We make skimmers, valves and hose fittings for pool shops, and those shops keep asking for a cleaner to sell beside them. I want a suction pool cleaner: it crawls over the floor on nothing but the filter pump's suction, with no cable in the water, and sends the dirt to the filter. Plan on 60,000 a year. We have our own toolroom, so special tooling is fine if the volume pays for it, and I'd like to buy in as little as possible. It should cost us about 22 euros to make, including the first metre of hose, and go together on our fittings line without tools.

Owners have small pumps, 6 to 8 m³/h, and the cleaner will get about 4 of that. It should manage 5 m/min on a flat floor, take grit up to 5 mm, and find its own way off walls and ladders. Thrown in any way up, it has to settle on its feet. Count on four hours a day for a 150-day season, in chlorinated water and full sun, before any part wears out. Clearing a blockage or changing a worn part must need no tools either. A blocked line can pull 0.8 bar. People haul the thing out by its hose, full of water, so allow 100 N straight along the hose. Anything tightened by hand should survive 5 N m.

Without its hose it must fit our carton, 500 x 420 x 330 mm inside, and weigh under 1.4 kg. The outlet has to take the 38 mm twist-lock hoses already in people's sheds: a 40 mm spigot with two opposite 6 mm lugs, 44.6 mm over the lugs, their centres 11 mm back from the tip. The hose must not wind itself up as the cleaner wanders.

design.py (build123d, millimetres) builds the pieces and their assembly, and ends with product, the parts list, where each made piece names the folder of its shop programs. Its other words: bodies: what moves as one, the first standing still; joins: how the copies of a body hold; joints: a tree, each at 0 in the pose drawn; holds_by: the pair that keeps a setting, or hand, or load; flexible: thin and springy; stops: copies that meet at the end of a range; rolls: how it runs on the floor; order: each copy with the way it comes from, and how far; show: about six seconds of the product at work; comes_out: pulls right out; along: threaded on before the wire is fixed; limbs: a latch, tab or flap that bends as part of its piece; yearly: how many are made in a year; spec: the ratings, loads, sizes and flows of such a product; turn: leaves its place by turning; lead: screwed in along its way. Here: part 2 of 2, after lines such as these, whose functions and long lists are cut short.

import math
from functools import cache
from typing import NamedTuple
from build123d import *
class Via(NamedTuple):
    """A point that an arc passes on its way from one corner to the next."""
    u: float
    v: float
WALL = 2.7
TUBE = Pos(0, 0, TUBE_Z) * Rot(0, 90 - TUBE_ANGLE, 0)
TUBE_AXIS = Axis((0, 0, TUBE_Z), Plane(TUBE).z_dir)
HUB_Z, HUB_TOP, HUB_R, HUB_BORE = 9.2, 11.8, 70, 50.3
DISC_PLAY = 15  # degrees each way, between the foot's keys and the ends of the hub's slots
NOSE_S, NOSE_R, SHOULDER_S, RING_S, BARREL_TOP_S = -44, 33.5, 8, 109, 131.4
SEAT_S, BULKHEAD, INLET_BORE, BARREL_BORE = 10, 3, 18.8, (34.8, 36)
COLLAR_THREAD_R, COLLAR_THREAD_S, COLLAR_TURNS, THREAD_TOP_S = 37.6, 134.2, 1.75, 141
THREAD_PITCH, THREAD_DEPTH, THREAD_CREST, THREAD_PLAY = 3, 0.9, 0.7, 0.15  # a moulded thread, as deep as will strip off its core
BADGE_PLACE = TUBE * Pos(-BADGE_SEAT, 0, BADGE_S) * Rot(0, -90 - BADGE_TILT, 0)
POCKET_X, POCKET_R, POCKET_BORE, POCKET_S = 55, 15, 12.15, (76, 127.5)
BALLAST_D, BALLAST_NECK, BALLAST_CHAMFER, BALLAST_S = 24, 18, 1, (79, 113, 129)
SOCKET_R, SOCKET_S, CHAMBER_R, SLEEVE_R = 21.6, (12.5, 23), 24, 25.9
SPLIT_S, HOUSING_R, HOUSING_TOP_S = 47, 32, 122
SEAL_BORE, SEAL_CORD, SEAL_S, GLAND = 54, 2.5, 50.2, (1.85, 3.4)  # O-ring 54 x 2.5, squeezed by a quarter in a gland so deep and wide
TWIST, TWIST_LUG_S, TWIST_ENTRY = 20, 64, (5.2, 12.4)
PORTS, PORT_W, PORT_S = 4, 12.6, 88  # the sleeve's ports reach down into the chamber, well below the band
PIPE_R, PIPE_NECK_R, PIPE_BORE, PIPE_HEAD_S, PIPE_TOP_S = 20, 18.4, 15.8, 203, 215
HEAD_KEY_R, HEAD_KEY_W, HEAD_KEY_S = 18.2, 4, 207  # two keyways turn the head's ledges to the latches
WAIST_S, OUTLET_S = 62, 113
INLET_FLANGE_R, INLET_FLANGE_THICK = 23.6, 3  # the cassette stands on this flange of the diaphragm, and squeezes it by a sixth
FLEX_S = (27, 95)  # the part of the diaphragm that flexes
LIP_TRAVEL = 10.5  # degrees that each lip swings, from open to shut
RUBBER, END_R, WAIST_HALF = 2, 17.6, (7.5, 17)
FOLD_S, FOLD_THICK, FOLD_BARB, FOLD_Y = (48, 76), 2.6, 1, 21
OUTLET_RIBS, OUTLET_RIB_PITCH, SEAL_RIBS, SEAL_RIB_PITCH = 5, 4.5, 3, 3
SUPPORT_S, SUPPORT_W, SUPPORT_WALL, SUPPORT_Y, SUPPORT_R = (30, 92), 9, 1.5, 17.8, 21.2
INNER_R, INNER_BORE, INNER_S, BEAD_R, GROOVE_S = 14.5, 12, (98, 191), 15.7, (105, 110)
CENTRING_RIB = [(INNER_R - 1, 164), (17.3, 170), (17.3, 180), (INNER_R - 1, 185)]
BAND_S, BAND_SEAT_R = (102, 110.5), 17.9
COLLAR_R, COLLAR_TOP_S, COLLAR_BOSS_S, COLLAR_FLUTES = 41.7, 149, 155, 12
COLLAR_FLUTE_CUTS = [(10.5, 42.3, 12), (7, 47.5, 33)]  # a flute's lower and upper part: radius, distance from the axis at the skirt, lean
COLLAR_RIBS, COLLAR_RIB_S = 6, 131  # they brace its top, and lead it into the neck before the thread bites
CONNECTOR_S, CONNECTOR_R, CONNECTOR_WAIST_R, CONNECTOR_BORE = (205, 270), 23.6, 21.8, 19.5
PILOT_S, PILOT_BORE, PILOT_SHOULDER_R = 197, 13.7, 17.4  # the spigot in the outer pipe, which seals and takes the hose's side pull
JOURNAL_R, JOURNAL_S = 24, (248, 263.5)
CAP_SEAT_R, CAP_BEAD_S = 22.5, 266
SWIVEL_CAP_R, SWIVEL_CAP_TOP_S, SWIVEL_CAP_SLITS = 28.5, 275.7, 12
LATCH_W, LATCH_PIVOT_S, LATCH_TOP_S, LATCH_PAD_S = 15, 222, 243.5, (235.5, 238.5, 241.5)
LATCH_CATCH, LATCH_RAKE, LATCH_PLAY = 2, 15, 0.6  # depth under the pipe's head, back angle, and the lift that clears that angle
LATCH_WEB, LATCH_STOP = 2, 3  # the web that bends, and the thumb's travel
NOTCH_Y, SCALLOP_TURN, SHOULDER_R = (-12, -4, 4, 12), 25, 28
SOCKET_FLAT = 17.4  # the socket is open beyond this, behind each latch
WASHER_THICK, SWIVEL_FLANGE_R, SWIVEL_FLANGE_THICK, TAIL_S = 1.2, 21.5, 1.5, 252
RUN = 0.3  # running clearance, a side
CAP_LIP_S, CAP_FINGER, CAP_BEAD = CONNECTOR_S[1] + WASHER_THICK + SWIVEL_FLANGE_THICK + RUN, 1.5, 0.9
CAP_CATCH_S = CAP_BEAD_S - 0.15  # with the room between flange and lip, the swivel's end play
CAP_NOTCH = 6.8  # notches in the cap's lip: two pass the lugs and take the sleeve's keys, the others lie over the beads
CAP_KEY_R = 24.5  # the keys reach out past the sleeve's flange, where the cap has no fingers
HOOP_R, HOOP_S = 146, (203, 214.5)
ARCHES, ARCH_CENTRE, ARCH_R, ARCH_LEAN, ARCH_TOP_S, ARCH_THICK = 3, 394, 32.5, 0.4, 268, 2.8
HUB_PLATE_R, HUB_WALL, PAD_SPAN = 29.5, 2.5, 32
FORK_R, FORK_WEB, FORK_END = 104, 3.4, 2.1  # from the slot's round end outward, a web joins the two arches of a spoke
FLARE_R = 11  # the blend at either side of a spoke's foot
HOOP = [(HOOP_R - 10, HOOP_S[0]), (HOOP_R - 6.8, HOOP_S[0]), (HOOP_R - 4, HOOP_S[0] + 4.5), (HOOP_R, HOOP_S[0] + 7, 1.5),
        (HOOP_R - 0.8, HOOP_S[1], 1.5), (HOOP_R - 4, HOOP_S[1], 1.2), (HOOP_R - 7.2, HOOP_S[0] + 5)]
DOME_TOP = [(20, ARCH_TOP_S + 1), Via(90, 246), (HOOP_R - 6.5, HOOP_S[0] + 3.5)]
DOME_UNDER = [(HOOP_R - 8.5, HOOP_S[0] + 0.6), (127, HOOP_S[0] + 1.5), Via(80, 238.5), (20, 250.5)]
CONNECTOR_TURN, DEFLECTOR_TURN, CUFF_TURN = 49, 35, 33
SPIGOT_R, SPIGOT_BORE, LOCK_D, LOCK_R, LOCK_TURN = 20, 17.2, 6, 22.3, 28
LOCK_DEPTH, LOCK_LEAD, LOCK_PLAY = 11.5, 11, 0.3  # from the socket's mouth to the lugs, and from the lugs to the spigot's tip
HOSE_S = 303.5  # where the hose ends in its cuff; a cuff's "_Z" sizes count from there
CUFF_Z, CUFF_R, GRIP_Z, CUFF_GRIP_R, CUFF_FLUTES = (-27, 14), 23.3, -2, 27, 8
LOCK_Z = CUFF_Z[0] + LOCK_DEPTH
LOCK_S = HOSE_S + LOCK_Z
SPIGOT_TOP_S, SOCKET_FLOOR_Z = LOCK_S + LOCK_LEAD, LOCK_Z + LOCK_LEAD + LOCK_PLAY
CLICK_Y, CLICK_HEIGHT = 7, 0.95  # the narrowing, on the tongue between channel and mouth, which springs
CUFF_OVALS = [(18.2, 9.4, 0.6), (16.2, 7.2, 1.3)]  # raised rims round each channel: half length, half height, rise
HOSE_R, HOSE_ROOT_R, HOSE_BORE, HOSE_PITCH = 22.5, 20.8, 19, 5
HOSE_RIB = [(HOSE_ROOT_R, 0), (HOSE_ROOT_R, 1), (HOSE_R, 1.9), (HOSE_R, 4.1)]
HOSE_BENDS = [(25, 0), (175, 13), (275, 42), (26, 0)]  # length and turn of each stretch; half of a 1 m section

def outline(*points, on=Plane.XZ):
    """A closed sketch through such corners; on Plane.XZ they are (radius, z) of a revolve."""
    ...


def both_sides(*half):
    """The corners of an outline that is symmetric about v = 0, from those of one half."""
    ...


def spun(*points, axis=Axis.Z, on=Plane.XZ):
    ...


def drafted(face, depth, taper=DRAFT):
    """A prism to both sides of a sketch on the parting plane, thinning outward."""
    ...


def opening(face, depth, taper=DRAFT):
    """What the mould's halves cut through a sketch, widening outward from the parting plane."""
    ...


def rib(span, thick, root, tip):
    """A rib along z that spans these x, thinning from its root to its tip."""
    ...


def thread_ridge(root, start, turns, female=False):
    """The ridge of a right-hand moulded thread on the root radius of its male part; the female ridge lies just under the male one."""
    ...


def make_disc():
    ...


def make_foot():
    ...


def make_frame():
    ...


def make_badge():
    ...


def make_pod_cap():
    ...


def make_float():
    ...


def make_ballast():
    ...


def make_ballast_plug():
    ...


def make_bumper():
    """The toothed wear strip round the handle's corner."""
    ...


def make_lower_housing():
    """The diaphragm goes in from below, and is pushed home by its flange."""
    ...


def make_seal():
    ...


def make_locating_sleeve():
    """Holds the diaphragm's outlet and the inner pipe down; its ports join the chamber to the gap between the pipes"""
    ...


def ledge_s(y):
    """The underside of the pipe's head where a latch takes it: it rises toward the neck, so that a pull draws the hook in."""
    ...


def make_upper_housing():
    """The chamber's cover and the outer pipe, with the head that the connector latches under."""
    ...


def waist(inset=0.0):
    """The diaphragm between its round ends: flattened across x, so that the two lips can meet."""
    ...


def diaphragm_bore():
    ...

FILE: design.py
@cache
def diaphragm_blank():
    low, high = FLEX_S
    plug, top, ledge = SOCKET_R - 0.9, SEAT_S + INLET_FLANGE_THICK, SUPPORT_Y + SUPPORT_WALL
    flange = [(INLET_FLANGE_R, SEAT_S), (INLET_FLANGE_R, top), (plug, top)]
    seal_rib = [(plug, 0.6), (SOCKET_R + 0.65, 0.9), (SOCKET_R + 0.65, 1.6), (plug, 3.3)]
    seal = [(r, top + SEAL_RIB_PITCH * k + s) for k in range(SEAL_RIBS) for r, s in seal_rib]
    half = FOLD_THICK / 2
    fold = both_sides((WAIST_HALF[1] - 1.5, half), (ledge, half), (ledge, half + FOLD_BARB), (ledge + 0.3, half + FOLD_BARB), (FOLD_Y, half - 0.3))
    with BuildPart() as body:
        add(waist())
        revolve(outline((0, SEAT_S), *flange, *seal, (END_R, low), (0, low), on=Plane.YZ), Axis.Z)
        revolve(outline((0, high), (END_R, high), (END_R, BAND_S[0] - 3), (END_R + 1.2, BAND_S[0] - 2), (END_R + 1.2, BAND_S[0]), (BAND_SEAT_R, BAND_S[0]),
                        (BAND_SEAT_R, BAND_S[1]), (BAND_SEAT_R + 0.5, BAND_S[1]), (END_R, OUTLET_S), (0, OUTLET_S), on=Plane.YZ), Axis.Z)
        # barbed folds that button into the supports, and short ribs that keep the outlet round
        for turn in (90, 270):
            extrude(Rot(0, 0, turn) * outline(*fold, on=Plane.XY.offset(FOLD_S[0])), FOLD_S[1] - FOLD_S[0])
        for k in range(OUTLET_RIBS):
            y = (k - (OUTLET_RIBS - 1) / 2) * OUTLET_RIB_PITCH
            out = math.sqrt(END_R ** 2 - (abs(y) + 1.5) ** 2)
            extrude(outline((0, high - 22), (out - 6, high - 22), (out, high - 12), (out, high - 1), (-out, high - 1),
                    (-out, high - 12), (6 - out, high - 22), on=Plane.XZ.offset(y)), 1, both=True)
    return body.part


def make_diaphragm():
    with BuildPart() as diaphragm:
        add(diaphragm_blank())
        add(diaphragm_bore(), mode=Mode.SUBTRACT)
    return diaphragm.part


def make_side_support():
    """A channel on one fold of the diaphragm. It moves out with the waist alone; its ends rest on the round ends, so that the waist cannot blow round"""
    (low, high), fold, ledge = SUPPORT_S, FOLD_S[1] - FOLD_S[0], SUPPORT_Y + SUPPORT_WALL
    with BuildPart() as support:
        with BuildSketch(Plane.XZ.offset(-SUPPORT_Y)):
            with Locations((0, (low + high) / 2)):
                RectangleRounded(SUPPORT_W, high - low, 2.5)
        extrude(amount=-5, taper=1)
        Cylinder(SUPPORT_R, 2 * OUTLET_S, mode=Mode.INTERSECT)
        with BuildSketch(Plane.XZ.offset(-SUPPORT_R - 1)):
            with Locations((0, (low + high) / 2)):
                RectangleRounded(SUPPORT_W - 2 * SUPPORT_WALL, high - low - 2 * SUPPORT_WALL, 1)
        extrude(amount=SUPPORT_R + 1 - ledge, taper=1, mode=Mode.SUBTRACT)
        # the slot for the fold, with a lead-in for its barb
        loft([Plane.XZ.offset(-y) * Pos(0, sum(FOLD_S) / 2) * Face.make_rect(FOLD_THICK + play, fold + play)
              for y, play in ((SUPPORT_Y, 1.3), (ledge - 0.5, 0.15), (ledge, 0.1))], ruled=True, mode=Mode.SUBTRACT)
    return support.part


def inner_pipe_bore():
    low, high = INNER_S
    return spun((0, low), (INNER_BORE + 1.4, low), (INNER_BORE + 0.55, low + 3), (INNER_BORE, (low + high) / 2), (INNER_BORE + 0.55, high), (0, high))


def make_inner_pipe():
    (low, high), (groove, bead) = INNER_S, GROOVE_S
    with BuildPart() as pipe:
        revolve(outline((0, low), (INNER_R + 0.2, low), (BEAD_R, low + 3), (BEAD_R, groove), (INNER_R, groove + 0.5),
                        (INNER_R, bead - 0.5), (BEAD_R, bead), (BEAD_R, OUTLET_S - 0.3), (INNER_R, OUTLET_S),
                        (INNER_R, high - 0.6), (INNER_R - 0.6, high), (0, high)), Axis.Z)
        # four ribs centre it in the outer pipe; the sleeve's ports pass over them
        for plane in (Plane.XZ, Plane.YZ):
            extrude(outline(*CENTRING_RIB, *[(-r, s) for r, s in CENTRING_RIB[::-1]], on=plane), 0.8, both=True)
        add(inner_pipe_bore(), mode=Mode.SUBTRACT)
    return pipe.part


def make_retaining_band():
    (low, high), bore = BAND_S, BAND_SEAT_R - 0.55
    with BuildPart() as band:
        revolve(outline((bore + 0.6, low), (19.1, low), (19, high), (bore, high), (bore + 0.08, low + 0.8)), Axis.Z)
    return band.part


def make_collar():
    """A union nut that seats on the frame's ring; its inner tube then holds the cassette down on the diaphragm's flange, whose spring keeps the thread tight."""
    bore, skirt, under = COLLAR_THREAD_R + THREAD_DEPTH + THREAD_PLAY, BARREL_TOP_S, COLLAR_TOP_S - WALL
    with BuildPart() as collar:
        revolve(outline((PIPE_R + 1.2, HOUSING_TOP_S), (23.2, HOUSING_TOP_S), (23.6, under, 1), (BARREL_BORE[1] - 2, under, 1.5),
                        (BARREL_BORE[1] + 0.5, THREAD_TOP_S + 1.5), (bore - 0.05, THREAD_TOP_S + 0.3), (bore + 0.12, skirt),
                        (COLLAR_R, skirt), (COLLAR_R - 0.08, skirt + 4), Via(COLLAR_R - 0.9, skirt + 10.5), (COLLAR_R - 3.6, COLLAR_TOP_S, 1.5), (26.5, COLLAR_TOP_S),
                        (23, COLLAR_BOSS_S), (PIPE_R + 0.7, COLLAR_BOSS_S)), Axis.Z)
        add(thread_ridge(COLLAR_THREAD_R, COLLAR_THREAD_S, COLLAR_TURNS, female=True))
        with PolarLocations(0, COLLAR_RIBS, 180 / COLLAR_FLUTES):
            add(rib((22.5, BARREL_BORE[1] - 0.3), 1.8, under + 0.5, COLLAR_RIB_S))
        for radius, depth, lean in COLLAR_FLUTE_CUTS:
            with PolarLocations(depth, COLLAR_FLUTES):
                with Locations(Pos(0, 0, skirt) * Rot(0, -lean, 0)):
                    Cylinder(radius, 30, align=(Align.MIN, Align.CENTER, Align.MIN), mode=Mode.SUBTRACT)
    return collar.part


# ---------------------------------------------------------------- connector, swivel and deflector

def latch():
    """A stiff rocker, at +y. Its web bends in line with the hook, so that a pull does not swing it; pressing its top as far as its stop frees the hook."""
    tip, heel, stop = PIPE_R - LATCH_CATCH, PIPE_R + 3.4, CONNECTOR_WAIST_R + LATCH_STOP
    nose, under = ledge_s(tip) - LATCH_PLAY, ledge_s(heel) - LATCH_PLAY - 3.4
    outside = [(26.8, under, 3.5), (29.8, LATCH_PIVOT_S, 40), (29.3, LATCH_TOP_S, 1)]
    inside = [(stop, LATCH_TOP_S), (stop, LATCH_TOP_S - 2), (26.9, LATCH_TOP_S - 2.5, 1), (26.2, LATCH_PIVOT_S, 40), (heel, ledge_s(heel) - LATCH_PLAY, 1.2)]
    half, root = LATCH_WEB / 2, SOCKET_FLAT - 0.5
    web = both_sides((root - 0.6, half + 1.2), (root + 0.4, half, 1), (root + 4.2, half), (25.2, half + 0.8, 1.5), (27, half + 2.6))
    with BuildPart() as rocker:
        add(drafted(outline((tip, nose), (tip, nose - 0.8), (tip + 2.4, under), *outside, *inside, on=Plane.YZ), LATCH_W / 2, 0.6))
        add(drafted(outline(*web, on=Plane.YZ.shift_origin((0, 0, LATCH_PIVOT_S))), LATCH_W / 2 - 0.3, 0.6))
        # ridges for the thumb
        for s in LATCH_PAD_S:
            add(drafted(outline((28.5, s - 1.5), (30.4, s - 0.6), (30.4, s + 0.6), (28.5, s + 1.5), on=Plane.YZ), LATCH_W / 2 - 1, 0.6))
    return rocker.part


def connector_bore():
    high, throat = CONNECTOR_S[1], LATCH_PIVOT_S + 4
    return spun((0, PILOT_S), (PILOT_BORE + 0.6, PILOT_S), (PILOT_BORE, PILOT_S + 1.5), (PILOT_BORE + 0.3, throat), (CONNECTOR_BORE - 0.35, throat + 6),
            (CONNECTOR_BORE + 0.1, high - 0.5), (CONNECTOR_BORE + 0.5, high), (0, high))


def connector_socket():
    """The room for the pipe's head between skirt and pilot, with two keys; over it the wall is cored out."""
    low, pilot, roof = CONNECTOR_S[0], PIPE_BORE - 0.1, LATCH_PIVOT_S + 3
    with BuildPart() as room:
        revolve(outline((pilot - 0.7, PILOT_S), (PIPE_R + 0.8, PILOT_S), (PIPE_R + 0.8, low), (PIPE_R + 0.3, low + 1), (PIPE_R + 0.2, PIPE_TOP_S), (pilot, PIPE_TOP_S),
                        (pilot - 0.17, PILOT_S + 1.2)), Axis.Z)
        with BuildPart():
            revolve(outline((PILOT_SHOULDER_R - 0.1, PIPE_TOP_S), (PIPE_R + 0.2, PIPE_TOP_S), (PIPE_R + 0.05, roof + 2), (PILOT_SHOULDER_R + 0.05, roof - 1)), Axis.Z)
            add(rib((-CONNECTOR_R, CONNECTOR_R), 2 * SOCKET_FLAT - 5, PIPE_TOP_S, roof + 3), mode=Mode.INTERSECT)
        # blunt edges where the skirt is cut away
        with BuildPart():
            add(rib((-11.5, 11.5), 2 * SOCKET_FLAT + 0.4, low, PIPE_TOP_S))
            Cylinder(PIPE_BORE + 0.5, 2 * roof, mode=Mode.SUBTRACT)
        # its core draws out between the hooks
        Box(2 * CONNECTOR_R, 2 * SOCKET_FLAT + 0.6, 4 * roof, mode=Mode.INTERSECT)
        with PolarLocations(0, 2):
            add(rib((HEAD_KEY_R, CONNECTOR_R - 1), HEAD_KEY_W, PIPE_TOP_S, HEAD_KEY_S + 0.8), mode=Mode.SUBTRACT)
            add(rib((PILOT_SHOULDER_R - 1, CONNECTOR_R - 1), HEAD_KEY_W + 0.7, roof + 3, PIPE_TOP_S), mode=Mode.SUBTRACT)
    return room.part


@cache
def connector_blank():
    (low, high), (floor, shoulder), seat = CONNECTOR_S, JOURNAL_S, CAP_SEAT_R
    waist_r, flat, groove, step = CONNECTOR_WAIST_R, SOCKET_FLAT - 0.5, CAP_SEAT_R - CAP_BEAD - RUN, LATCH_PIVOT_S - 1
    with BuildPart() as body:
        revolve(outline((0, PILOT_S), (PIPE_BORE, PILOT_S), (PIPE_BORE, low), (CONNECTOR_R - 0.5, low), (CONNECTOR_R, low + 1.5), (CONNECTOR_R, step),
                        (waist_r + 0.4, step + 0.6), (waist_r, step + 12), (waist_r, floor - 3.2),
                        (SHOULDER_R, floor - 2.6), (SHOULDER_R, floor - 0.3), (JOURNAL_R, floor),
                        (JOURNAL_R, floor + 3), (waist_r + 0.3, floor + 4), (waist_r + 0.3, shoulder - 4),
                        (JOURNAL_R, shoulder - 3), (JOURNAL_R, shoulder - 0.1), (groove, shoulder),
                        (groove, CAP_BEAD_S), (seat, CAP_BEAD_S + 0.03), (seat, high - 2.6), (seat - 1, high), (0, high)), Axis.Z)
        # the wall is cut back behind each latch
        for side in (1, -1):
            add(opening(outline((side * flat, low - 1), (side * 30, low - 1), (side * 30, step + 11), (side * (waist_r + 0.5), step + 11), (side * flat, step + 4.5),
                    on=Plane.YZ), CONNECTOR_R, 0.5), mode=Mode.SUBTRACT)
        # a row of windows over the skirt, and finger scallops
        with BuildPart(mode=Mode.SUBTRACT):
            with BuildSketch(Plane.YZ):
                with Locations(*[(y, step + 2.2) for y in NOTCH_Y]):
                    Trapezoid(5, 3, 65)
            extrude(amount=CONNECTOR_R + 1, both=True)
            Cylinder(PIPE_R - 1, 2 * high, mode=Mode.SUBTRACT)
        with Locations(*[Rot(0, 0, turn) * Pos(CONNECTOR_R + 9, 0, low + 10) for side in (0, 180) for turn in (side - SCALLOP_TURN, side + SCALLOP_TURN)]):
            Sphere(10.2, mode=Mode.SUBTRACT)
            Cylinder(10.2, 11, align=(Align.CENTER, Align.CENTER, Align.MAX), mode=Mode.SUBTRACT)
        add([latch(), latch().mirror(Plane.XZ)])
    return body.part


def make_connector():
    with BuildPart() as connector:
        add(connector_blank())
        add([connector_bore(), connector_socket()], mode=Mode.SUBTRACT)
    return connector.part


def make_thrust_washer():
    with BuildPart() as washer:
        with BuildSketch():
            Circle(SWIVEL_FLANGE_R)
            Circle(CONNECTOR_BORE, mode=Mode.SUBTRACT)
        extrude(amount=WASHER_THICK)
    return washer.part


def lock_lugs(z):
    """The two lugs of the twist-lock spigot, along x at this height."""
    with BuildPart() as lugs:
        Cylinder(LOCK_D / 2, 2 * LOCK_R, rotation=(0, 90, 0))
        Cylinder(LOCK_R, 2 * LOCK_D, mode=Mode.INTERSECT)
        with Locations((LOCK_R, 0, 0), (-LOCK_R, 0, 0)):
            Cylinder(1.2, 4, rotation=(0, 90, 0), mode=Mode.SUBTRACT)
    return Pos(0, 0, z) * lugs.part


def swivel_bore():
    return spun((0, TAIL_S), (SPIGOT_BORE + 0.2, TAIL_S), (SPIGOT_BORE, CONNECTOR_S[1] + 2), (SPIGOT_BORE + 0.3, SPIGOT_TOP_S), (0, SPIGOT_TOP_S))


def make_swivel_sleeve():
    """Turns in the connector; its top is the male twist-lock spigot of the 38 mm hose."""
    flange, tail = CONNECTOR_S[1] + WASHER_THICK, CONNECTOR_BORE - RUN - 0.1
    with BuildPart() as sleeve:
        revolve(outline((0, TAIL_S), (tail - 0.5, TAIL_S), (tail - 0.05, TAIL_S + 1), (tail + 0.2, flange), (SWIVEL_FLANGE_R, flange),
                        (SWIVEL_FLANGE_R, flange + SWIVEL_FLANGE_THICK), (SPIGOT_R, flange + SWIVEL_FLANGE_THICK),
                        (SPIGOT_R, SPIGOT_TOP_S - 1), (SPIGOT_R - 0.8, SPIGOT_TOP_S), (0, SPIGOT_TOP_S)), Axis.Z)
        add(lock_lugs(LOCK_S))
        # two keys stand in the cap's notches
        with BuildPart():
            Cylinder(CAP_KEY_R, 2 * SWIVEL_CAP_TOP_S)
            add(rib((-SWIVEL_CAP_R, SWIVEL_CAP_R), CAP_NOTCH - 0.2, flange + SWIVEL_FLANGE_THICK, SWIVEL_CAP_TOP_S), mode=Mode.INTERSECT)
        add(swivel_bore(), mode=Mode.SUBTRACT)
    return sleeve.part


def cap_notches():
    """Through the cap's lip, down to its beads."""
    with BuildPart() as room:
        with PolarLocations(0, SWIVEL_CAP_SLITS):
            add(rib((SPIGOT_R - 2, CAP_SEAT_R + RUN + 0.1), CAP_NOTCH + 0.1, SWIVEL_CAP_TOP_S + 0.1, CAP_CATCH_S))
        # the two that take the keys are deeper
        with PolarLocations(0, 2):
            add(rib((SPIGOT_R - 2, CAP_KEY_R + RUN + 0.1), CAP_NOTCH + 0.1, SWIVEL_CAP_TOP_S + 0.1, CAP_CATCH_S))
    return room.part


def make_swivel_cap():
    """The ring that the hand holds to twist the hose on or off: it is keyed to the sleeve and turns with it.
    Its fingers run under the connector's top ridge, and its skirt holds the deflector."""
    bore, low, lip, top = CAP_SEAT_R + RUN, JOURNAL_S[1] + RUN, CAP_LIP_S, SWIVEL_CAP_TOP_S
    bead, catch, step = CAP_SEAT_R - CAP_BEAD, CAP_CATCH_S, 360 // SWIVEL_CAP_SLITS
    with BuildPart() as finger:
        revolve(outline((bore, low), (bore + CAP_FINGER - 0.1, low), (bore + CAP_FINGER + 0.15, lip), (bore - 0.3, lip), (bore - 0.3, catch), (bead, catch),
                        (bead, catch - 0.4)), Axis.Z)
        add(rib((SPIGOT_R, SWIVEL_CAP_R), CAP_NOTCH - 0.4, lip, low), mode=Mode.INTERSECT)
    with BuildPart() as cap:
        revolve(outline((SPIGOT_R + 0.15, lip), (SWIVEL_CAP_R - 2.1, lip), (SWIVEL_CAP_R - 1.9, low), (SWIVEL_CAP_R, low), (SWIVEL_CAP_R - 0.2, top, 1),
                        (SPIGOT_R + 0.2, top)), Axis.Z)
        add([Rot(0, 0, turn) * finger.part for turn in range(0, 360, step) if turn % 180])
        add(cap_notches(), mode=Mode.SUBTRACT)
        # a rib behind each slit keeps the skirt a closed ring, which stiffens the lip
        with PolarLocations(0, SWIVEL_CAP_SLITS, step / 2):
            add(rib((SWIVEL_CAP_R - 3.4, SWIVEL_CAP_R - 1), 5.2, lip + 0.5, low))
            add(rib((SWIVEL_CAP_R - 1.9, SWIVEL_CAP_R + 2), 2.6, top + 1, low - 0.1), mode=Mode.SUBTRACT)
    return cap.part


def arch_cone(inner_r):
    """A cone about an axis beside the hub, on which one face of an arch lies."""
    low, high = HOOP_S[0] - 10, ARCH_TOP_S + 10
    rim = [(ARCH_CENTRE - inner_r + ARCH_LEAN * (s - ARCH_TOP_S), s) for s in (low, high)]
    return Pos(ARCH_CENTRE, 0, 0) * spun((0, low), *rim, (0, high))


def between_arches(inner_r, reach):
    """The three-pointed room that the arches enclose."""
    with BuildPart() as room:
        with Locations((0, 0, HOOP_S[0] - 5)):
            Cone(reach + 2, reach, 75, align=(Align.CENTER, Align.CENTER, Align.MIN))
        with PolarLocations(0, ARCHES):
            add(arch_cone(inner_r), mode=Mode.SUBTRACT)
    return room.part


def spoke_flare():
    """Fills the corner between one arch and the hoop, at +y."""
    s, hoop, dome = HOOP_S[0] + 4, HOOP_R - 7.8, DOME_TOP[0][1]
    to_axis, to_arch = hoop - FLARE_R, ARCH_CENTRE - ARCH_R + ARCH_LEAN * (s - ARCH_TOP_S) - FLARE_R
    x = (to_axis ** 2 - to_arch ** 2 + ARCH_CENTRE ** 2) / (2 * ARCH_CENTRE)
    middle = Vector(x, math.sqrt(to_axis ** 2 - x ** 2))
    corners = [tuple(middle + way.normalized() * reach)[:2] for way, reach in ((middle, 0), (middle, 60), (middle - (ARCH_CENTRE, 0), 60))]
    with BuildPart() as flare:
        revolve(outline(*DOME_TOP, *DOME_UNDER), Axis.Z)
        extrude(outline(*corners, on=Plane.XY), dome, mode=Mode.INTERSECT)
        add(arch_cone(ARCH_R - ARCH_THICK / 3), mode=Mode.INTERSECT)
        add(Pos(middle) * spun((0, s - 5), (FLARE_R + 0.4 - 5 * ARCH_LEAN, s - 5), (FLARE_R + 0.4 + (dome - s) * ARCH_LEAN, dome), (0, dome)), mode=Mode.SUBTRACT)
    return flare.part


def make_deflector():
    """Three arches run from hoop to hoop past the hub; two of them make each forked spoke."""
    bore = JOURNAL_R + RUN
    floor, plate = JOURNAL_S[0] + 0.1, JOURNAL_S[1] - RUN
    with BuildPart() as deflector:
        revolve(outline(*DOME_TOP, *DOME_UNDER), Axis.Z)
        with PolarLocations(0, ARCHES):
            add(arch_cone(ARCH_R), mode=Mode.SUBTRACT)
        add(between_arches(ARCH_R - ARCH_THICK, HOOP_R - 14), mode=Mode.SUBTRACT)
        with BuildPart():
            revolve(outline(*DOME_TOP, *DOME_UNDER), Axis.Z)
            add(Pos(0, 0, -FORK_WEB) * spun((0, 0), (0, DOME_TOP[0][1]), *DOME_TOP, (DOME_TOP[-1][0], 0)), mode=Mode.SUBTRACT)
            Cone(FORK_R + 4, FORK_R - 0.5, ARCH_TOP_S + 5, align=(Align.CENTER, Align.CENTER, Align.MIN), mode=Mode.SUBTRACT)
            with PolarLocations(FORK_R, ARCHES, 180 / ARCHES):
                with Locations((0, 0, HOOP_S[0])):
                    Cone(FORK_END + 0.6, FORK_END - 0.6, ARCH_TOP_S - HOOP_S[0], align=(Align.CENTER, Align.CENTER, Align.MIN), mode=Mode.SUBTRACT)
            add(between_arches(ARCH_R - ARCH_THICK / 2, HOOP_R - 12), mode=Mode.INTERSECT)
        revolve(outline(*HOOP), Axis.Z)
        with PolarLocations(0, ARCHES):
            add([spoke_flare(), spoke_flare().mirror(Plane.XZ)])
        revolve(outline((bore + 0.15, floor), (bore + HUB_WALL - 0.2, floor), (bore + HUB_WALL, plate - HUB_WALL),
                        (HUB_PLATE_R, plate - HUB_WALL), (HUB_PLATE_R, plate), (bore, plate)), Axis.Z)
        # a pad ties each arch to the hub
        pad = outline((HUB_PLATE_R - 1, plate - HUB_WALL), (ARCH_R + 1.6, plate - HUB_WALL), (ARCH_R - 1.6, ARCH_TOP_S + 1),
                (HUB_PLATE_R - 0.05, ARCH_TOP_S + 1), (HUB_PLATE_R - 0.2, plate), (HUB_PLATE_R - 1, plate))
        with BuildPart():
            for k in range(ARCHES):
                revolve(Rot(0, 0, k * 360 / ARCHES - PAD_SPAN / 2) * pad, Axis.Z, PAD_SPAN)
            revolve(outline(*DOME_TOP, *DOME_UNDER), Axis.Z, mode=Mode.INTERSECT)
    return deflector.part


# ---------------------------------------------------------------- hose

def cuff_grip():
    """The fluted end of either cuff."""
    top = CUFF_Z[1]
    with BuildPart() as grip:
        revolve(outline((0, SOCKET_FLOOR_Z), (CUFF_R, SOCKET_FLOOR_Z), (CUFF_R, GRIP_Z), Via(CUFF_GRIP_R - 0.9, GRIP_Z + 3.5),
                        (CUFF_GRIP_R, GRIP_Z + 8), (CUFF_GRIP_R - 0.2, top - 0.5, 1), (HOSE_ROOT_R, top), (0, top)), Axis.Z)
        with PolarLocations(CUFF_GRIP_R + 8.4, CUFF_FLUTES, 180 / CUFF_FLUTES):
            with Locations((0, 0, GRIP_Z + 11.5)):
                Sphere(10.4, mode=Mode.SUBTRACT)
                Cone(10.4, 10.7, 10, align=(Align.CENTER, Align.CENTER, Align.MIN), mode=Mode.SUBTRACT)
    return grip.part


def hose_ribs(length):
    """Radius and run of the hose's outside; it is cut between two ribs."""
    return [(r, run) for k in range(int(length / HOSE_PITCH) + 1) for r, z in HOSE_RIB if (run := k * HOSE_PITCH + z) <= length]


def hose_end(length=HOSE_BENDS[0][0]):
    """The room that the hose takes in a cuff, which is moulded onto its end and fills its grooves."""
    ribs = hose_ribs(length)
    return spun((0, 0), *ribs, (0, ribs[-1][1]))


def lock_channel():
    """Side view of the channel that a lug follows: in under the bridge, round, and past a narrowing."""
    end, half, mouth = CUFF_R * math.sin(math.radians(LOCK_TURN)) + 2.4, LOCK_D / 2 + LOCK_PLAY, CUFF_Z[0] + 4.5
    low, high, entry = LOCK_Z - half, LOCK_Z + half, 2 * half + 0.6 - end
    return outline((-end - 1.5, mouth), (entry, mouth), (entry, low, 3), (CLICK_Y - 4, low), (CLICK_Y - 0.5, low + CLICK_HEIGHT, 2), (CLICK_Y + 2, low),
            (end, low, half - 0.4), (end, high, half - 0.4), (-end + 5, high), Via(-end + 0.4, LOCK_Z + 1.2), (-end - 1.3, LOCK_Z - 3), on=Plane.YZ.offset(12))


@cache
def female_cuff_blank():
    low = CUFF_Z[0]
    with BuildPart() as side:
        for length, height, rise in CUFF_OVALS:
            with BuildPart():
                with BuildSketch(Plane.YZ.offset(12)):
                    with Locations((0, LOCK_Z - 0.5)):
                        Ellipse(length, height)
                extrude(amount=16)
                Cylinder(CUFF_R + rise, -2 * low, mode=Mode.INTERSECT)
        # the bridge over the channel's entry
        with BuildPart():
            revolve(outline((CUFF_R - 1, low), (CUFF_R + 2.8, low, 2), (CUFF_R + 2.8, low + 4.4, 2), (CUFF_R - 1, low + 4.4)), Axis.Z)
            extrude(outline((0, -18.8), (30, -18), (30, -4), (20, 2), (0, 2.5), on=Plane.XY.offset(low)), 5, mode=Mode.INTERSECT)
    with BuildPart() as cuff:
        add(cuff_grip())
        revolve(outline((0, low), (CUFF_R + 0.9, low, 0.5), (CUFF_R + 0.9, low + 1.4), (CUFF_R, low + 3), (CUFF_R, SOCKET_FLOOR_Z), (0, SOCKET_FLOOR_Z)), Axis.Z)
        with PolarLocations(0, 2):
            add(side.part)
        for turn in (0, 180):
            extrude(Rot(0, 0, turn) * lock_channel(), 16, taper=-0.6, mode=Mode.SUBTRACT)
    return cuff.part


def female_cuff_bore():
    low = CUFF_Z[0]
    with BuildPart() as room:
        revolve(outline((0, low), (SPIGOT_R + 0.9, low), (SPIGOT_R + 0.42, low + 1), (SPIGOT_R + 0.15, SOCKET_FLOOR_Z),
                        (HOSE_BORE + 0.1, SOCKET_FLOOR_Z), (HOSE_BORE, 0), (0, 0)), Axis.Z)
        add(Rot(0, 0, -LOCK_TURN) * rib((-LOCK_R - 0.4, LOCK_R + 0.4), LOCK_D + 1, low, low + 8))
    return room.part


def make_female_cuff():
    with BuildPart() as cuff:
        add(female_cuff_blank())
        add([female_cuff_bore(), hose_end()], mode=Mode.SUBTRACT)
    return cuff.part


MALE_LOCK_Z = SOCKET_FLOOR_Z - 2 * LOCK_PLAY - LOCK_DEPTH  # its shoulder stays clear of the next section's mouth
MALE_TIP_Z = MALE_LOCK_Z - LOCK_LEAD


def male_cuff_bore():
    return spun((0, MALE_TIP_Z), (SPIGOT_BORE + 0.3, MALE_TIP_Z), (SPIGOT_BORE, 0), (0, 0))


@cache
def male_cuff_blank():
    with BuildPart() as cuff:
        add(cuff_grip())
        revolve(outline((0, MALE_TIP_Z), (SPIGOT_R - 0.8, MALE_TIP_Z), (SPIGOT_R, MALE_TIP_Z + 1), (SPIGOT_R, SOCKET_FLOOR_Z - 0.1),
                        (CUFF_R, SOCKET_FLOOR_Z), (0, SOCKET_FLOOR_Z)), Axis.Z)
        add(lock_lugs(MALE_LOCK_Z))
    return cuff.part


def make_male_cuff():
    """The twist-lock spigot for the next section of hose"""
    with BuildPart() as cuff:
        add(male_cuff_blank())
        add([male_cuff_bore(), hose_end()], mode=Mode.SUBTRACT)
    return cuff.part


def along_hose(run):
    """The place so far along the hose, which starts up z and bends toward +x."""
    place = Location()
    for length, turn in HOSE_BENDS:
        part = min(run, length)
        if turn:
            radius = length / math.radians(turn)
            place *= Pos(radius, 0, 0) * Rot(0, turn * part / length, 0) * Pos(-radius, 0, 0)
        else:
            place *= Pos(0, 0, part)
        run -= part
    return place


HOSE_LENGTH = sum(length for length, _ in HOSE_BENDS)


def make_hose():
    with BuildPart() as hose:
        loft([along_hose(run) * Face(Wire.make_circle(r)) for r, run in hose_ribs(HOSE_LENGTH)], ruled=True, clean=False)
        loft([along_hose(HOSE_LENGTH * k / 40) * Face(Wire.make_circle(HOSE_BORE)) for k in range(41)], ruled=True, clean=False, mode=Mode.SUBTRACT)
    return hose.part


HOSE_PLACE = TUBE * Pos(0, 0, HOSE_S)
HOSE_END = HOSE_PLACE * along_hose(HOSE_LENGTH)

if __name__ == "__main__":
    support = make_side_support()
    assembly = Compound(children=[
        Location() * make_frame(),  # Frame-1
        Location() * make_foot(),  # Foot-1
        Location() * make_disc(),  # Disc-1
        BADGE_PLACE * make_badge(),  # Badge-1
        Location() * make_float(),  # Float-1
        Location() * make_pod_cap(),  # Pod cap-1
        TUBE * Pos(POCKET_X, 0, BALLAST_S[0]) * make_ballast(),  # Ballast-1
        TUBE * Pos(POCKET_X, 0, 0) * make_ballast_plug(),  # Ballast plug-1
        Location() * make_bumper(),  # Bumper-1
        TUBE * make_lower_housing(),  # Lower housing-1
        TUBE * Pos(0, 0, SEAL_S) * make_seal(),  # Seal-1
        TUBE * make_diaphragm(),  # Diaphragm-1
        *[TUBE * Rot(0, 0, turn) * support for turn in (0, 180)],  # Side support
        TUBE * Rot(0, 0, 180 / PORTS + TWIST) * make_inner_pipe(),  # Inner pipe-1
        TUBE * make_retaining_band(),  # Retaining band-1
        TUBE * make_locating_sleeve(),  # Locating sleeve-1
        TUBE * Rot(0, 0, CONNECTOR_TURN) * make_upper_housing(),  # Upper housing-1
        TUBE * make_collar(),  # Collar-1
        TUBE * Rot(0, 0, CONNECTOR_TURN) * make_connector(),  # Connector-1
        TUBE * Rot(0, 0, DEFLECTOR_TURN) * make_deflector(),  # Deflector-1
        TUBE * Pos(0, 0, CONNECTOR_S[1]) * make_thrust_washer(),  # Thrust washer-1
        TUBE * Rot(0, 0, CUFF_TURN + LOCK_TURN) * make_swivel_sleeve(),  # Swivel sleeve-1
        TUBE * Rot(0, 0, CUFF_TURN + LOCK_TURN) * make_swivel_cap(),  # Swivel cap-1
        HOSE_PLACE * Rot(0, 0, CUFF_TURN) * make_female_cuff(),  # Female cuff-1
        HOSE_PLACE * make_hose(),  # Hose-1
        HOSE_END * Rot(180, 0, 0) * make_male_cuff(),  # Male cuff-1
    ])


def on_tube(s):
    return list((TUBE * Pos(0, 0, s)).position)


def made(name, material, finish):
    return {name: {"folder": name.lower().replace(" ", "_"), "material": material, "finish": finish}}


UP_TUBE = list(TUBE_AXIS.direction)
DOWN_TUBE = list(-TUBE_AXIS.direction)
ACROSS_TUBE = list(Plane(TUBE).x_dir)
SILVER, BLUE, NAVY, CUFF_BLUE, SLATE, YELLOW = "#b4b8bd plastic", "#3f6db3 plastic", "#27458f plastic", "#2f7fd0 plastic", "#2b3038 plastic", "#f7d010 plastic"
PULSES, JOLT = 12, 30


def pulse(k):
    """The lips shut and the checked water jolts the cleaner on; they open again while it coasts."""
    for lips, time, way in ((LIP_TRAVEL, k + 0.4, k + 0.8), (0, k + 1, k + 1)):
        sway = math.sin(2 * math.pi * time / PULSES)
        turns = {"deflector": 360 * time / PULSES, "swivel": 25 * sway, "disc": 0.8 * DISC_PLAY * sway}
        yield {"move": {"upper lip": lips, "lower lip": lips, "roll": JOLT * way, **turns}, "seconds": 0.2 if lips else 0.3, "steady": True}


product = {
    "name": "Suction-side diaphragm pool cleaner",
    "yearly": 60000,
    # The plastics are UV-stabilised, the connector's acetal is a copolymer, and the float's foam is closed-cell
    "pieces": {
        **made("Frame", "ASA", SILVER),
        **made("Foot", "PP", NAVY),
        **made("Disc", "TPU", BLUE),
        **made("Badge", "PP", CUFF_BLUE),
        **made("Float", "foam", "white plastic"),
        **made("Pod cap", "ASA", BLUE),
        **made("Ballast", "stainless steel 316", "stainless steel"),
        **made("Ballast plug", "ASA", SILVER),
        **made("Bumper", "TPU", "black plastic"),
        **made("Lower housing", "ASA", SLATE),
        **made("Diaphragm", "silicone", YELLOW),
        **made("Side support", "PP", "#e88a1a plastic"),
        **made("Inner pipe", "PP", "white plastic"),
        **made("Retaining band", "PP", "white plastic"),
        **made("Locating sleeve", "PP", "black plastic"),
        **made("Upper housing", "PP", SLATE),
        **made("Collar", "PP", YELLOW),
        **made("Connector", "acetal (POM)", NAVY),
        **made("Deflector", "PP", "#2f559f plastic"),
        **made("Thrust washer", "HDPE", "white plastic"),
        **made("Swivel sleeve", "PP", NAVY),
        **made("Swivel cap", "PP", NAVY),
        **made("Female cuff", "PP", CUFF_BLUE),
        **made("Male cuff", "PP", CUFF_BLUE),
        "Seal": {"bought": f"ORING {SEAL_BORE}x{SEAL_CORD}", "material": "rubber EPDM"},
        "Hose": {"bought": "corrugated EVA pool hose 38 mm", "material": "LDPE", "finish": "#a9c4e0 plastic", "grams": 110, "flexible": True},
    },
    "bodies": {"frame": ["Frame-1"], "disc": ["Disc-1"], "collar": ["Collar-1"], "deflector": ["Deflector-1"],
        "hose": ["Thrust washer-1", "Swivel sleeve-1", "Swivel cap-1", "Female cuff-1", "Hose-1", "Male cuff-1"]},
    "joins": [
        ["Foot-1", "Frame-1", "snap"], ["Badge-1", "Frame-1", "snap"], ["Pod cap-1", "Frame-1", "snap"],
        ["Ballast plug-1", "Frame-1", "snap"], ["Bumper-1", "Frame-1", "snap"],
        ["Inner pipe-1", "Diaphragm-1", "snap"], ["Retaining band-1", "Diaphragm-1", "snap"], ["Side support-1", "Diaphragm-1", "snap"],
        ["Side support-2", "Diaphragm-1", "snap"], ["Diaphragm-1", "Lower housing-1", "press"], ["Locating sleeve-1", "Lower housing-1", "snap"],
        # The housings screw together by hand, and squeeze the O-ring between them
        ["Seal-1", "Lower housing-1", "press"], ["Upper housing-1", "Seal-1", "press"],
        # The swivel cap snaps over the connector's ridge and turns under it, and the cuff twists on until it clicks
        ["Connector-1", "Upper housing-1", "snap"], ["Swivel cap-1", "Connector-1", "snap"], ["Female cuff-1", "Swivel sleeve-1", "snap"],
        ["Female cuff-1", "Hose-1", "overmould"], ["Male cuff-1", "Hose-1", "overmould"],
    ],
    "joints": [
        {"name": "disc", "type": "hinge", "on": "frame", "moves": "disc", "at": [0, 0, HUB_Z], "axis": [0, 0, 1], "range": [-DISC_PLAY, DISC_PLAY]},
        {"name": "collar", "type": "screw", "on": "frame", "moves": "collar", "at": on_tube(COLLAR_THREAD_S), "axis": UP_TUBE,
            "pitch": THREAD_PITCH, "range": [0, 360 * (COLLAR_TURNS + 0.5)], "comes_out": True},
        {"name": "deflector", "type": "hinge", "on": "frame", "moves": "deflector", "at": on_tube(sum(JOURNAL_S) / 2), "axis": UP_TUBE},
        # The swivel is free: the floating hose sets its angle
        {"name": "swivel", "type": "hinge", "on": "frame", "moves": "hose", "at": on_tube(CONNECTOR_S[1]), "axis": UP_TUBE, "holds_by": "load"},
    ],
    "stops": [{"joint": "disc", "at": way * DISC_PLAY, "between": ["Disc-1", "Foot-1"]} for way in (1, -1)]
             + [{"joint": "collar", "at": 0, "between": ["Collar-1", "Frame-1"]}],
    "rolls": {"along": [1, 0, 0], "wheels": []},  # it has no wheels: it slides over the pool's floor, a jolt at a time
    # The diaphragm is the only drive: the flow pulls its lips together, and the chamber's suction pulls them open again.
    # The rubber lips bend along their whole length, not about a hinge
    "limbs": [{"name": name, "of": "Diaphragm-1", "box": [[min(side * 2, side * END_R), -10, FLEX_S[0] + 5], [max(side * 2, side * END_R), 10, WAIST_S + 2]],
        "at": [side * (END_R - 2), 0, FLEX_S[0] + 5], "axis": [0, -side, 0], "range": [0, LIP_TRAVEL]}
              for name, side in (("upper lip", -1), ("lower lip", 1))],
    "order": [
        {"put": ["Frame-1"]},
        {"put": ["Ballast-1"], "from": UP_TUBE, "travel": 60},
        {"put": ["Ballast plug-1"], "from": UP_TUBE, "travel": 25},
        {"put": ["Bumper-1"], "from": ACROSS_TUBE, "travel": 40},
        {"put": ["Badge-1"], "from": list(Plane(BADGE_PLACE).z_dir), "travel": 15},
        {"put": ["Float-1"], "from": [0, 0, 1], "travel": 55},
        {"put": ["Pod cap-1"], "from": [0, 0, 1], "travel": 45},
        {"put": ["Disc-1"], "from": [0, 0, -1], "travel": 30},
        {"put": ["Foot-1"], "from": [0, 0, -1], "travel": 30},
        {"group": "engine", "steps": [
            {"put": ["Diaphragm-1"]},
            {"put": ["Inner pipe-1"], "from": UP_TUBE, "travel": 20},
            {"put": ["Retaining band-1"], "from": UP_TUBE, "travel": 95},
            {"put": ["Side support-1"], "from": [0, 1, 0], "travel": 10},
            {"put": ["Side support-2"], "from": [0, -1, 0], "travel": 10}]},
        {"group": "cassette", "steps": [
            {"put": ["Lower housing-1"]},
            {"put": ["Seal-1"], "from": UP_TUBE, "travel": 25},
            {"put": ["@engine"], "from": DOWN_TUBE, "travel": 185},
            {"put": ["Locating sleeve-1"], "turn": {"at": on_tube(0), "axis": UP_TUBE, "angle": TWIST}, "from": UP_TUBE, "travel": 140},
            {"put": ["Upper housing-1"], "from": UP_TUBE, "travel": 170, "lead": THREAD_PITCH, "at": on_tube(0)}]},
        {"put": ["@cassette"], "from": UP_TUBE, "travel": 130},
        {"put": ["Collar-1"], "from": UP_TUBE, "travel": 105, "lead": THREAD_PITCH, "at": on_tube(0)},
        {"group": "swivel", "steps": [
            {"put": ["Connector-1"]},
            {"put": ["Deflector-1"], "from": UP_TUBE, "travel": 75},
            {"put": ["Thrust washer-1"], "from": UP_TUBE, "travel": 10},
            {"put": ["Swivel sleeve-1"], "from": UP_TUBE, "travel": 25},
            {"put": ["Swivel cap-1"], "from": UP_TUBE, "travel": 40}]},
        {"put": ["@swivel"], "from": UP_TUBE, "travel": 25},
        {"group": "hose", "steps": [
            {"put": ["Hose-1"]},
            {"put": ["Male cuff-1"], "from": list(Plane(HOSE_END).z_dir), "travel": 20},
            {"put": ["Female cuff-1"], "from": DOWN_TUBE, "travel": 20}]},
        {"put": ["@hose"], "turn": {"at": on_tube(0), "axis": UP_TUBE, "angle": 2 * LOCK_TURN}, "from": UP_TUBE, "travel": 30},
    ],
    "show": [move for k in range(PULSES) for move in pulse(k)],
    # The pool's pump powers it through the hose: there is no motor, cable or board.
    "spec": {
        "size": [None, 360, None],
        "grams": 1340,
        # Estimates: it is hauled out of the pool, full of water, by its hose, which pulls straight; and the collar is tightened by hand.
        "loads": [{"on": "Hose-1", "newtons": 100, "way": UP_TUBE, "at": on_tube(HOSE_S + HOSE_BENDS[0][0])}, {"joint": "collar", "newton_metres": 5}],
        # 0.8 bar is the most suction that it meets.
        "flows": [{"of": "water", "bar": 0.8, "in": on_tube(SEAT_S + 2), "out": list((HOSE_END * Pos(0, 0, 20)).position),
                   "open": {"upper lip": 0, "lower lip": 0}, "bore": 18}],
    },
}
